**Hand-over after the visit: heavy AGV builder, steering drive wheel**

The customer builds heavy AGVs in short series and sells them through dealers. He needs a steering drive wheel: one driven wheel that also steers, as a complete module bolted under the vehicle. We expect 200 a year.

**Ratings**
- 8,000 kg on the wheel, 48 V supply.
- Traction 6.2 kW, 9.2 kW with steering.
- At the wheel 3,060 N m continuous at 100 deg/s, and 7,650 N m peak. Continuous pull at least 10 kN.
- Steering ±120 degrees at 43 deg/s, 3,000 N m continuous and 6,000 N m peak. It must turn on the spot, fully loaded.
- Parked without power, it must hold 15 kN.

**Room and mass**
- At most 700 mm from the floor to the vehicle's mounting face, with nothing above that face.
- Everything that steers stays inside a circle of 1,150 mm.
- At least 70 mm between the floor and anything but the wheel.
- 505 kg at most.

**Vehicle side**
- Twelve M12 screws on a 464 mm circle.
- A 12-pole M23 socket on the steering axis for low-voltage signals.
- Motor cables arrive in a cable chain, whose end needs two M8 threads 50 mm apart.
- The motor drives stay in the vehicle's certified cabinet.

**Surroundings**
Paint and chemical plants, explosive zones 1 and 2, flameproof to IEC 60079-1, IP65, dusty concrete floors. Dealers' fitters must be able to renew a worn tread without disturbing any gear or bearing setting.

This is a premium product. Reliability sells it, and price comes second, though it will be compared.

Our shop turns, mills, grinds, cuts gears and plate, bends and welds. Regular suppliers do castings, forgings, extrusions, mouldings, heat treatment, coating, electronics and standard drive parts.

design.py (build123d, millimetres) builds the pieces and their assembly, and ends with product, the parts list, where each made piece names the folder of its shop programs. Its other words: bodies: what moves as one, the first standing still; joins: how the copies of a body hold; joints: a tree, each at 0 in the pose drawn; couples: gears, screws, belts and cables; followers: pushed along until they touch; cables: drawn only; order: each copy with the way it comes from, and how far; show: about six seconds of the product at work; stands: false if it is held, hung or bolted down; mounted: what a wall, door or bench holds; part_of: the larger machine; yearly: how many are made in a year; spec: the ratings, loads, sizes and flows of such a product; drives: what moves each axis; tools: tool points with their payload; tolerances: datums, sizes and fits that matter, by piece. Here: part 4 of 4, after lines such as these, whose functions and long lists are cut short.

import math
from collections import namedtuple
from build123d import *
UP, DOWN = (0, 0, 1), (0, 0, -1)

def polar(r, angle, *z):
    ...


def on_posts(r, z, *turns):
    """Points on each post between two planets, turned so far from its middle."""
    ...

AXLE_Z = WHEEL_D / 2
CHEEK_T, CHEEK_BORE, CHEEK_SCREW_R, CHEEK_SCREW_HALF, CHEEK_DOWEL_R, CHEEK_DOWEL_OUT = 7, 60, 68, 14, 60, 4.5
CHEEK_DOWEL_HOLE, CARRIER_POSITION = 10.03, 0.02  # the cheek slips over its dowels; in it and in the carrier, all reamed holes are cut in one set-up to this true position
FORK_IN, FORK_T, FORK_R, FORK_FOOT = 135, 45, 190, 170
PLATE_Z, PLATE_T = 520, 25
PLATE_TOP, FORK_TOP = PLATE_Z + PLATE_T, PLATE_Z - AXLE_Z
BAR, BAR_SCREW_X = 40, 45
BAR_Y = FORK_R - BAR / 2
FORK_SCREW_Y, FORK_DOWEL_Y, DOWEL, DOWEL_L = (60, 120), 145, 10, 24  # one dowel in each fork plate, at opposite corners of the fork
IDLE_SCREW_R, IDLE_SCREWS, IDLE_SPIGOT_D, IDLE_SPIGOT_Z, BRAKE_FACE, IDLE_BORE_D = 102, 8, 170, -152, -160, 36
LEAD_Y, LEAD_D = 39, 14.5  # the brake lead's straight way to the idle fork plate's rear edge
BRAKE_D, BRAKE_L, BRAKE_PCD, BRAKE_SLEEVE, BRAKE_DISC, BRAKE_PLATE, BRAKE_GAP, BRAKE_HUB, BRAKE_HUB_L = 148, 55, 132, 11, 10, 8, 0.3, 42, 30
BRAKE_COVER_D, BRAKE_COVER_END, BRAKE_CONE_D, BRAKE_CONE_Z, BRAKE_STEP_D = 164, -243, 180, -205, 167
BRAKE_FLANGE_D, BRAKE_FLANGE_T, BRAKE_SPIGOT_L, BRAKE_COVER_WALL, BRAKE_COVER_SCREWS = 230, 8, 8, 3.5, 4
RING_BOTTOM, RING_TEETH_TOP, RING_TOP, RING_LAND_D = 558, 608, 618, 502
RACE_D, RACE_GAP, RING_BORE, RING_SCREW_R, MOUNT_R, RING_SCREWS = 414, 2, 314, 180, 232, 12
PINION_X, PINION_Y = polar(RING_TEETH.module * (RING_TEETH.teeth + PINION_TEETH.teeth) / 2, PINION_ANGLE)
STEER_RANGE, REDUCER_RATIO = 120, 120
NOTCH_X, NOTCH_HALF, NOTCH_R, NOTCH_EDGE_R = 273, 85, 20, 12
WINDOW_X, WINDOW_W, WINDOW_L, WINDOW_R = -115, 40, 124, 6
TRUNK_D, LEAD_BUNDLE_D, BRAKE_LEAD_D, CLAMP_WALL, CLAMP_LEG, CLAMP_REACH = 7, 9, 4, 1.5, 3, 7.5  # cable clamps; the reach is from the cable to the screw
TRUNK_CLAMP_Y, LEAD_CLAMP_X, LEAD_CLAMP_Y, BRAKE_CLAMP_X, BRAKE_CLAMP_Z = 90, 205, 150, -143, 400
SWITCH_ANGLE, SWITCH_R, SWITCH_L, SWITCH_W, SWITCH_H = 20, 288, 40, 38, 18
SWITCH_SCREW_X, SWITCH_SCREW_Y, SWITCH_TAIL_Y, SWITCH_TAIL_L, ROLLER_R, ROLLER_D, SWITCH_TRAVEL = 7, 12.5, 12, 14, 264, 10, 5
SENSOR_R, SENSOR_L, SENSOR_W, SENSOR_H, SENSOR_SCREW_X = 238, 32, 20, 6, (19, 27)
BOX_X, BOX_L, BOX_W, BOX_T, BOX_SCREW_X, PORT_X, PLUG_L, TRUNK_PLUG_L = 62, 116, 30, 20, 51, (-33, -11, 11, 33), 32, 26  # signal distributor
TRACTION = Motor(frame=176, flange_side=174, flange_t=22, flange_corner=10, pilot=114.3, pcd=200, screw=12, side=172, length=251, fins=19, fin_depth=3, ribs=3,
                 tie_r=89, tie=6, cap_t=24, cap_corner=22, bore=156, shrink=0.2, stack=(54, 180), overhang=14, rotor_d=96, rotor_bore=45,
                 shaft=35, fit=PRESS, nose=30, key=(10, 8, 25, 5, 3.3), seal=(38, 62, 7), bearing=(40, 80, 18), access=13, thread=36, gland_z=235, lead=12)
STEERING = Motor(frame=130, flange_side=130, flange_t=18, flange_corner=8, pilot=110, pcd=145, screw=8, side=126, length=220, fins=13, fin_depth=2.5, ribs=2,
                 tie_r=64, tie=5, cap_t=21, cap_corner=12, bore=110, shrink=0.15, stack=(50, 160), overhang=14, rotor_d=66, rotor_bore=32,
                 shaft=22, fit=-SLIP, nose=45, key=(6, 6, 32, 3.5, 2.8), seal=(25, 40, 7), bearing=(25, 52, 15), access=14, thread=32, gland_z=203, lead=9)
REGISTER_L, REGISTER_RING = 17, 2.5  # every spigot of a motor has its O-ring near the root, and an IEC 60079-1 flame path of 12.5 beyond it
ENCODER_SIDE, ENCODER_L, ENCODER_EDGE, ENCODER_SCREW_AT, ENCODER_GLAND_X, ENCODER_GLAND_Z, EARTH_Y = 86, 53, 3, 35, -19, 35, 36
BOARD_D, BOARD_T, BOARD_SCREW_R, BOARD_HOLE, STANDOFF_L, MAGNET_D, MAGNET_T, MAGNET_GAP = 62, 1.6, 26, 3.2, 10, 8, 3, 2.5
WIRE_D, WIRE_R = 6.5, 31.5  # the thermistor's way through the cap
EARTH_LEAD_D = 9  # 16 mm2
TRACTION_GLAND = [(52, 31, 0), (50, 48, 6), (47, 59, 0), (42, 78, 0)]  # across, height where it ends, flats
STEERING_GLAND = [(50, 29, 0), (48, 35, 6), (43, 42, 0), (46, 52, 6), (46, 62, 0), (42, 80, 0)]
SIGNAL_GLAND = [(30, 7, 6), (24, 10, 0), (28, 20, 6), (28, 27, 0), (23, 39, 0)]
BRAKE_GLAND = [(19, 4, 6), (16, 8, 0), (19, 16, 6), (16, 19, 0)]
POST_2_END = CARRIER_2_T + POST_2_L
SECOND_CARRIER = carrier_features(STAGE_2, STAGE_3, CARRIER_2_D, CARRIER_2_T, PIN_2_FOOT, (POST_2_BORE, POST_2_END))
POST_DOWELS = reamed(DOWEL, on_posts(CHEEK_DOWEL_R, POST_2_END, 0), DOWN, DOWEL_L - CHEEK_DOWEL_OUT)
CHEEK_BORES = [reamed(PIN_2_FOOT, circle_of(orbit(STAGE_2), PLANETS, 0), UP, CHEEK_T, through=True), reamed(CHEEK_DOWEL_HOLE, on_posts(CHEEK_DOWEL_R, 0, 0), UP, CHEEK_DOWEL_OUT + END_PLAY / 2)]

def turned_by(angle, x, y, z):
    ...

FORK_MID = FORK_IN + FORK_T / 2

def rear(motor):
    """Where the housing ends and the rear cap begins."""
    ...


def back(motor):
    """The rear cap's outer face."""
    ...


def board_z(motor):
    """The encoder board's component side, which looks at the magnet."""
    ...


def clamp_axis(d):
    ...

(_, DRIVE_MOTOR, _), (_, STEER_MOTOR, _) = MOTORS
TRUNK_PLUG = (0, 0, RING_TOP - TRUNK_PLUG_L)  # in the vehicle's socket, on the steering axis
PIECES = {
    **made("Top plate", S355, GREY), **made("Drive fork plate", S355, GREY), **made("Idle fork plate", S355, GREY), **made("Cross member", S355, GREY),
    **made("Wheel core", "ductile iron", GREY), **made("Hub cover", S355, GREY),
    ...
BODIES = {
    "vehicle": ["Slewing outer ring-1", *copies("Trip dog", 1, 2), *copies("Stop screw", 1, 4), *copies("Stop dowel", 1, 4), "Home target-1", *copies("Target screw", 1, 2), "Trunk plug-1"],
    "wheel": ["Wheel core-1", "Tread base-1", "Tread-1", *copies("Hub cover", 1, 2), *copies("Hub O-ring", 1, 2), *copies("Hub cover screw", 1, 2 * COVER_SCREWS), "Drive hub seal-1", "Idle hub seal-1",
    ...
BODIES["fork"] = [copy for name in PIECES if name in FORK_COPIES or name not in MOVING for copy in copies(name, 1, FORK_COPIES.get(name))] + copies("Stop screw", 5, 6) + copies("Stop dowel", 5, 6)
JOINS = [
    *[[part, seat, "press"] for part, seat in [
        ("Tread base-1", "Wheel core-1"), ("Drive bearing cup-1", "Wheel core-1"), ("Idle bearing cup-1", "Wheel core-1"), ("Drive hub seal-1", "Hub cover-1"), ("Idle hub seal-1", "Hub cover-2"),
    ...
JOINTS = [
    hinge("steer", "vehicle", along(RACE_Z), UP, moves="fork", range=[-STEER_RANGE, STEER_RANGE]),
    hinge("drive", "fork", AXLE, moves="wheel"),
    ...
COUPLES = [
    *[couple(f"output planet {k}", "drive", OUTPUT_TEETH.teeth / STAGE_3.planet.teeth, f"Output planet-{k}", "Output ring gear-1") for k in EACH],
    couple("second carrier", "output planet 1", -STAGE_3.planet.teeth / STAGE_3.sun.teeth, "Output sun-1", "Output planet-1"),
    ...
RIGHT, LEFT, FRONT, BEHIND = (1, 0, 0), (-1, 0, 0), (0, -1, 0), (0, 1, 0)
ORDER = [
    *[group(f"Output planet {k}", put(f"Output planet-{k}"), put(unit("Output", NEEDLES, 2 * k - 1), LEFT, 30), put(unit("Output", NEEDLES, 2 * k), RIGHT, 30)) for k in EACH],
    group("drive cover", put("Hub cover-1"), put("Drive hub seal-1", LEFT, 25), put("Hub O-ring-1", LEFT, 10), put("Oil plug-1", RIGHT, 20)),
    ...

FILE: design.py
def cable(d, finish, *points, place=Pos()):
    """Points are (point, direction) on the fork, in the coordinates of place."""
    return {"d": d, "finish": finish, "through": [["fork", list((place * Pos(point)).position), list((Rot(place.orientation) * Pos(way)).position)] for point, way in points]}


def motor_leads(motor, place, gland):
    """The stator's three phases and its earth lead up through the power gland, the thermistor to the board, and a bundle of twelve loose cores from the board through the signal gland."""
    start, top, board = motor.stack[1] + motor.overhang, motor.side / 2 + 0.7 * gland[-1][1], board_z(motor) - 3
    low, spread = motor.rotor_d / 2 + 4 + motor.lead / 2, 0.51 * motor.lead
    phases = [cable(d, colour, (polar(low, 90 - a * (14 - 7 * b), start), UP), ((a * spread, motor.side / 2 + 1 + 2 * b, motor.gland_z + b * spread), BEHIND),
                    ((a * spread, top, motor.gland_z + b * spread), BEHIND), place=place)
              for d, colour, a, b in ((motor.lead, "red silicone", -1, -1), (motor.lead, "blue silicone", 1, -1), (motor.lead, "black silicone", -1, 1), (EARTH_LEAD_D, "green silicone", 1, 1))]
    thermistor = cable(1.5, "white silicone", ((0, -low, start), UP), ((0, -WIRE_R, rear(motor) - REGISTER_L - 5), UP), ((0, -WIRE_R, board - 9), UP), ((0, 6 - WIRE_R, board), BEHIND), place=place)
    mouth = back(motor) + ENCODER_GLAND_Z
    signals = cable(6, "grey PVC", ((0, BOARD_D / 2 - 5, board - 0.5), (-1, 0.6, 0)), ((ENCODER_GLAND_X + 4, BOARD_D / 2, board + 2), (-1, 0, 0.8)),
                    ((ENCODER_GLAND_X, ENCODER_SIDE / 2 - 4, mouth), BEHIND), ((ENCODER_GLAND_X, ENCODER_SIDE / 2 + 0.7 * SIGNAL_GLAND[-1][1], mouth), BEHIND), place=place)
    return [*phases, thermistor, signals]


PORT_Y, PORT_Z, UNDER_PLATE = FORK_R + BOX_T + PLUG_L, PLATE_Z - BAR / 2, PLATE_Z - 4


def to_port(k, *points):
    """A signal lead that loops into the distributor's socket k + 1."""
    x = BOX_X + PORT_X[k]
    return cable(4, "black PUR", *points, ((x, PORT_Y + 6, PORT_Z), FRONT), ((x, PORT_Y, PORT_Z), FRONT))


def from_switch(side):
    """Out of the switch, over the notch's edge and back under the top plate."""
    out, angle = SWITCH_R + SWITCH_L + SWITCH_TAIL_L, side * SWITCH_ANGLE
    return [(turned_by(angle, out, -side * SWITCH_TAIL_Y, PLATE_TOP + SWITCH_H / 2), polar(1, angle, 0)),
            (turned_by(angle, out + 12, -side * (SWITCH_TAIL_Y + 21), PLATE_TOP + 6), (0, -side, -0.4)),
            ((NOTCH_X + 48, side * (NOTCH_HALF - 20), PLATE_Z + 12), (-1, 0, -0.7)), ((NOTCH_X + 5, side * (NOTCH_HALF - 20), UNDER_PLATE), LEFT)]


def behind_fork(k):
    """Through the clamp under the top plate, then round the fork's corner; lead 3 takes the inner track."""
    offset, (x, z) = 6 * (3 - k), polar(2.4, 90 + 120 * (k - 2))
    return [*[((LEAD_CLAMP_X + x, LEAD_CLAMP_Y + y, PLATE_Z + clamp_axis(LEAD_BUNDLE_D) + z), BEHIND) for y in (-10, 10)], ((FORK_IN, PORT_Y + 22 + offset, PORT_Z + 10), LEFT)]


def lead_point(r, x):
    """On the level of the brake lead's way, r from the axle."""
    return (x, math.sqrt(r ** 2 - LEAD_Y ** 2), AXLE_Z + LEAD_Y)


BRAKE_GAP_R = (BRAKE_D + BRAKE_COVER_D - 2 * BRAKE_COVER_WALL) / 4  # midway between the brake and its cover
BRAKE_LEAD = cable(BRAKE_LEAD_D, "black PUR", (lead_point(BRAKE_D / 2, BRAKE_FACE - 34), (1, 0.3, 0)), (lead_point(BRAKE_GAP_R, BRAKE_FACE - 20), RIGHT),
                   (lead_point(BRAKE_GAP_R, BRAKE_FACE - 7), RIGHT), (lead_point(IDLE_SPIGOT_D / 2 + 1, -FORK_MID), BEHIND),
                   ((-FORK_MID, FORK_R + BRAKE_GLAND[-1][1] + 2, AXLE_Z + LEAD_Y), BEHIND), ((-FORK_MID + 4, FORK_R + 30, AXLE_Z + LEAD_Y + 35), (0.1, -0.4, 1)),
                   *[((BRAKE_CLAMP_X, FORK_R - clamp_axis(BRAKE_LEAD_D), BRAKE_CLAMP_Z + z), UP) for z in (-10, 10)],
                   ((PINION_X, FORK_R + 25, PORT_Z - 40), RIGHT), ((BOX_X + PORT_X[0], PORT_Y + 5, PORT_Z - 30), BEHIND),
                   ((BOX_X + PORT_X[0], PORT_Y + 5, PORT_Z), FRONT), ((BOX_X + PORT_X[0], PORT_Y, PORT_Z), FRONT))
SLACK_COIL = [*[(polar(100 - 8 * k, 135 - 90 * k, PLATE_TOP + z), polar(1, 42 - 90 * k, 0)) for k, z in enumerate((22, 5, 5, 5))],
              ((-67, -28, PLATE_TOP + 5), BEHIND), ((-38, 0, PLATE_TOP + 8), RIGHT)]  # winds and unwinds in the ring's well as the fork steers
TRUNK = cable(TRUNK_D, "black PUR", ((BOX_X - BOX_L / 2, FORK_R + BOX_T / 2, PORT_Z), LEFT), ((WINDOW_X + 35, FORK_R + BOX_T / 2, PORT_Z - 3), LEFT), ((WINDOW_X, BAR_Y, PORT_Z - 30), FRONT),
              *[((WINDOW_X, TRUNK_CLAMP_Y + y, PLATE_Z + clamp_axis(TRUNK_D)), FRONT) for y in (10, -25)], ((WINDOW_X, WINDOW_L / 2 - 25, PLATE_TOP - 5), UP), *SLACK_COIL)
TRUNK["through"].append(["vehicle", list(TRUNK_PLUG), list(UP)])

# The motors' leads are sealed into their glands with compound and run on unbroken, with no terminal, to the vehicle's certified cabinet. The vehicle's cable chain carries them
# round the steering travel from an anchor under the top plate, clear of the ring's teeth. They are drawn as far as the glands' mouths
# Supply rails. Their drives and fuses stand in that cabinet, and are no part of the module:
#   48 V battery, 162 A rated, 405 A peak: 200 A slow fuse -> traction drive -> 3 x 35 mm2 and 16 mm2 earth, silicone, 180 C -> Traction gland -> traction stator
#   48 V battery, 78 A rated, 156 A peak: 100 A slow fuse -> steering drive -> 3 x 16 mm2 and earth, silicone, 180 C -> Steering gland -> steering stator
#   5 V, limited to 0.2 A, from each drive -> Signal gland -> encoder board; A, B, index and angle go back as RS-422 pairs, with the winding's thermistor
#   24 V, 2 A: 4 A fuse -> Trunk plug on the steering axis -> trunk -> Distributor: socket 1 brake coil (1.7 A, the traction drive's brake output),
#   socket 2 left limit switch, socket 3 home sensor, socket 4 right limit switch (inputs of the steering drive; a limit blocks its own direction)
#   The vehicle's emergency stop takes the torque off both drives and drops the brake coil, so that the springs stop the wheel.
#   Each Earth screw takes the vehicle's bonding lead; each drive derates on its thermistor.
CABLES = [*motor_leads(TRACTION, DRIVE_MOTOR, TRACTION_GLAND), *motor_leads(STEERING, STEER_MOTOR, STEERING_GLAND), BRAKE_LEAD, TRUNK,
          to_port(1, *from_switch(1), *behind_fork(1)),
          to_port(2, ((SENSOR_R + SENSOR_L, 0, PLATE_TOP + SENSOR_H / 2), RIGHT), ((NOTCH_X + 17, 6, PLATE_Z + PLATE_T / 2), DOWN), ((NOTCH_X - 12, 12, UNDER_PLATE), LEFT), *behind_fork(2)),
          to_port(3, *from_switch(-1), ((LEAD_CLAMP_X - 3, 0, UNDER_PLATE), BEHIND), *behind_fork(3))]


def true_position(seat, *patterns):
    """Reamed holes that are held to the face on which the piece seats, and to the first two of them."""
    axes = [list(Vector(point) + Vector(holes.way) * holes.depth / 2) for holes in patterns for point in holes.at]
    return {"general": "ISO 2768-mK", "datums": [list(seat), *axes[:2]], "features": [{"at": point, "size": "H7", "position": CARRIER_POSITION} for point in axes]}


TOLERANCES = {"Second carrier": true_position(on_posts(CHEEK_DOWEL_R + DOWEL, POST_2_END, 0)[0], SECOND_CARRIER[1], POST_DOWELS),
              "Carrier cheek": true_position(on_posts(CHEEK_DOWEL_R + DOWEL, 0, 0)[0], *CHEEK_BORES)}

product = {
    "name": "Heavy-duty AGV steering drive wheel",
    "yearly": 200,
    "part_of": "heavy-duty AGV",
    "stands": False,
    "mounted": ["Slewing outer ring-1", "Trunk plug-1"],  # the vehicle holds these, and in use stands on the wheel
    "pieces": PIECES,
    "bodies": BODIES,
    "joins": JOINS,
    "tolerances": TOLERANCES,
    "joints": JOINTS,
    "couples": COUPLES,
    "followers": [{"joint": f"{side} limit", "between": [f"Switch plunger-{k}", f"Trip dog-{k}"], "toward": -1} for k, side in ((1, "left"), (2, "right"))],
    "drives": [
        {"joint": "drive", "by": ["Traction stator-1", "Traction rotor-1"], "rated": 3060, "peak": 7650, "speed": 100, "brake": True},  # 30 and 75 N m x 120 x 0.85; 2000 rpm / 120
        {"joint": "steer", "by": ["Steering stator-1", "Steering rotor-1"], "rated": 3000, "peak": 6000, "speed": 43},  # 9.5 and 19 N m x 410 x 0.8; 3000 rpm / 410
    ],
    "tools": [{"on": "Slewing outer ring-1", "at": [0, 0, RING_TOP], "payload_kg": 8000}],
    "cables": CABLES,
    "order": ORDER,
    "show": [{"move": {"drive": 120}, "seconds": 1.2}, {"move": {"drive": 240, "steer": STEER_RANGE}, "seconds": 2.8},
             {"move": {"drive": 400, "steer": -30}, "seconds": 3.5}, {"move": {"drive": 360, "steer": 0}, "seconds": 0.8}],
    "spec": {
        "grams": 505000,
        "volts": 48, "watts": 9200, "ip": 65,
        "loads": [{"on": "Tread-1", "newtons": 78500, "way": [0, 0, 1], "at": [0, 0, 0]},  # 8,000 kg
                  {"joint": "drive", "newton_metres": 7650}, {"joint": "steer", "newton_metres": 6000}],
        "mates": [["Slewing outer ring-1", f"PCD {2 * MOUNT_R}"]],
    },
}
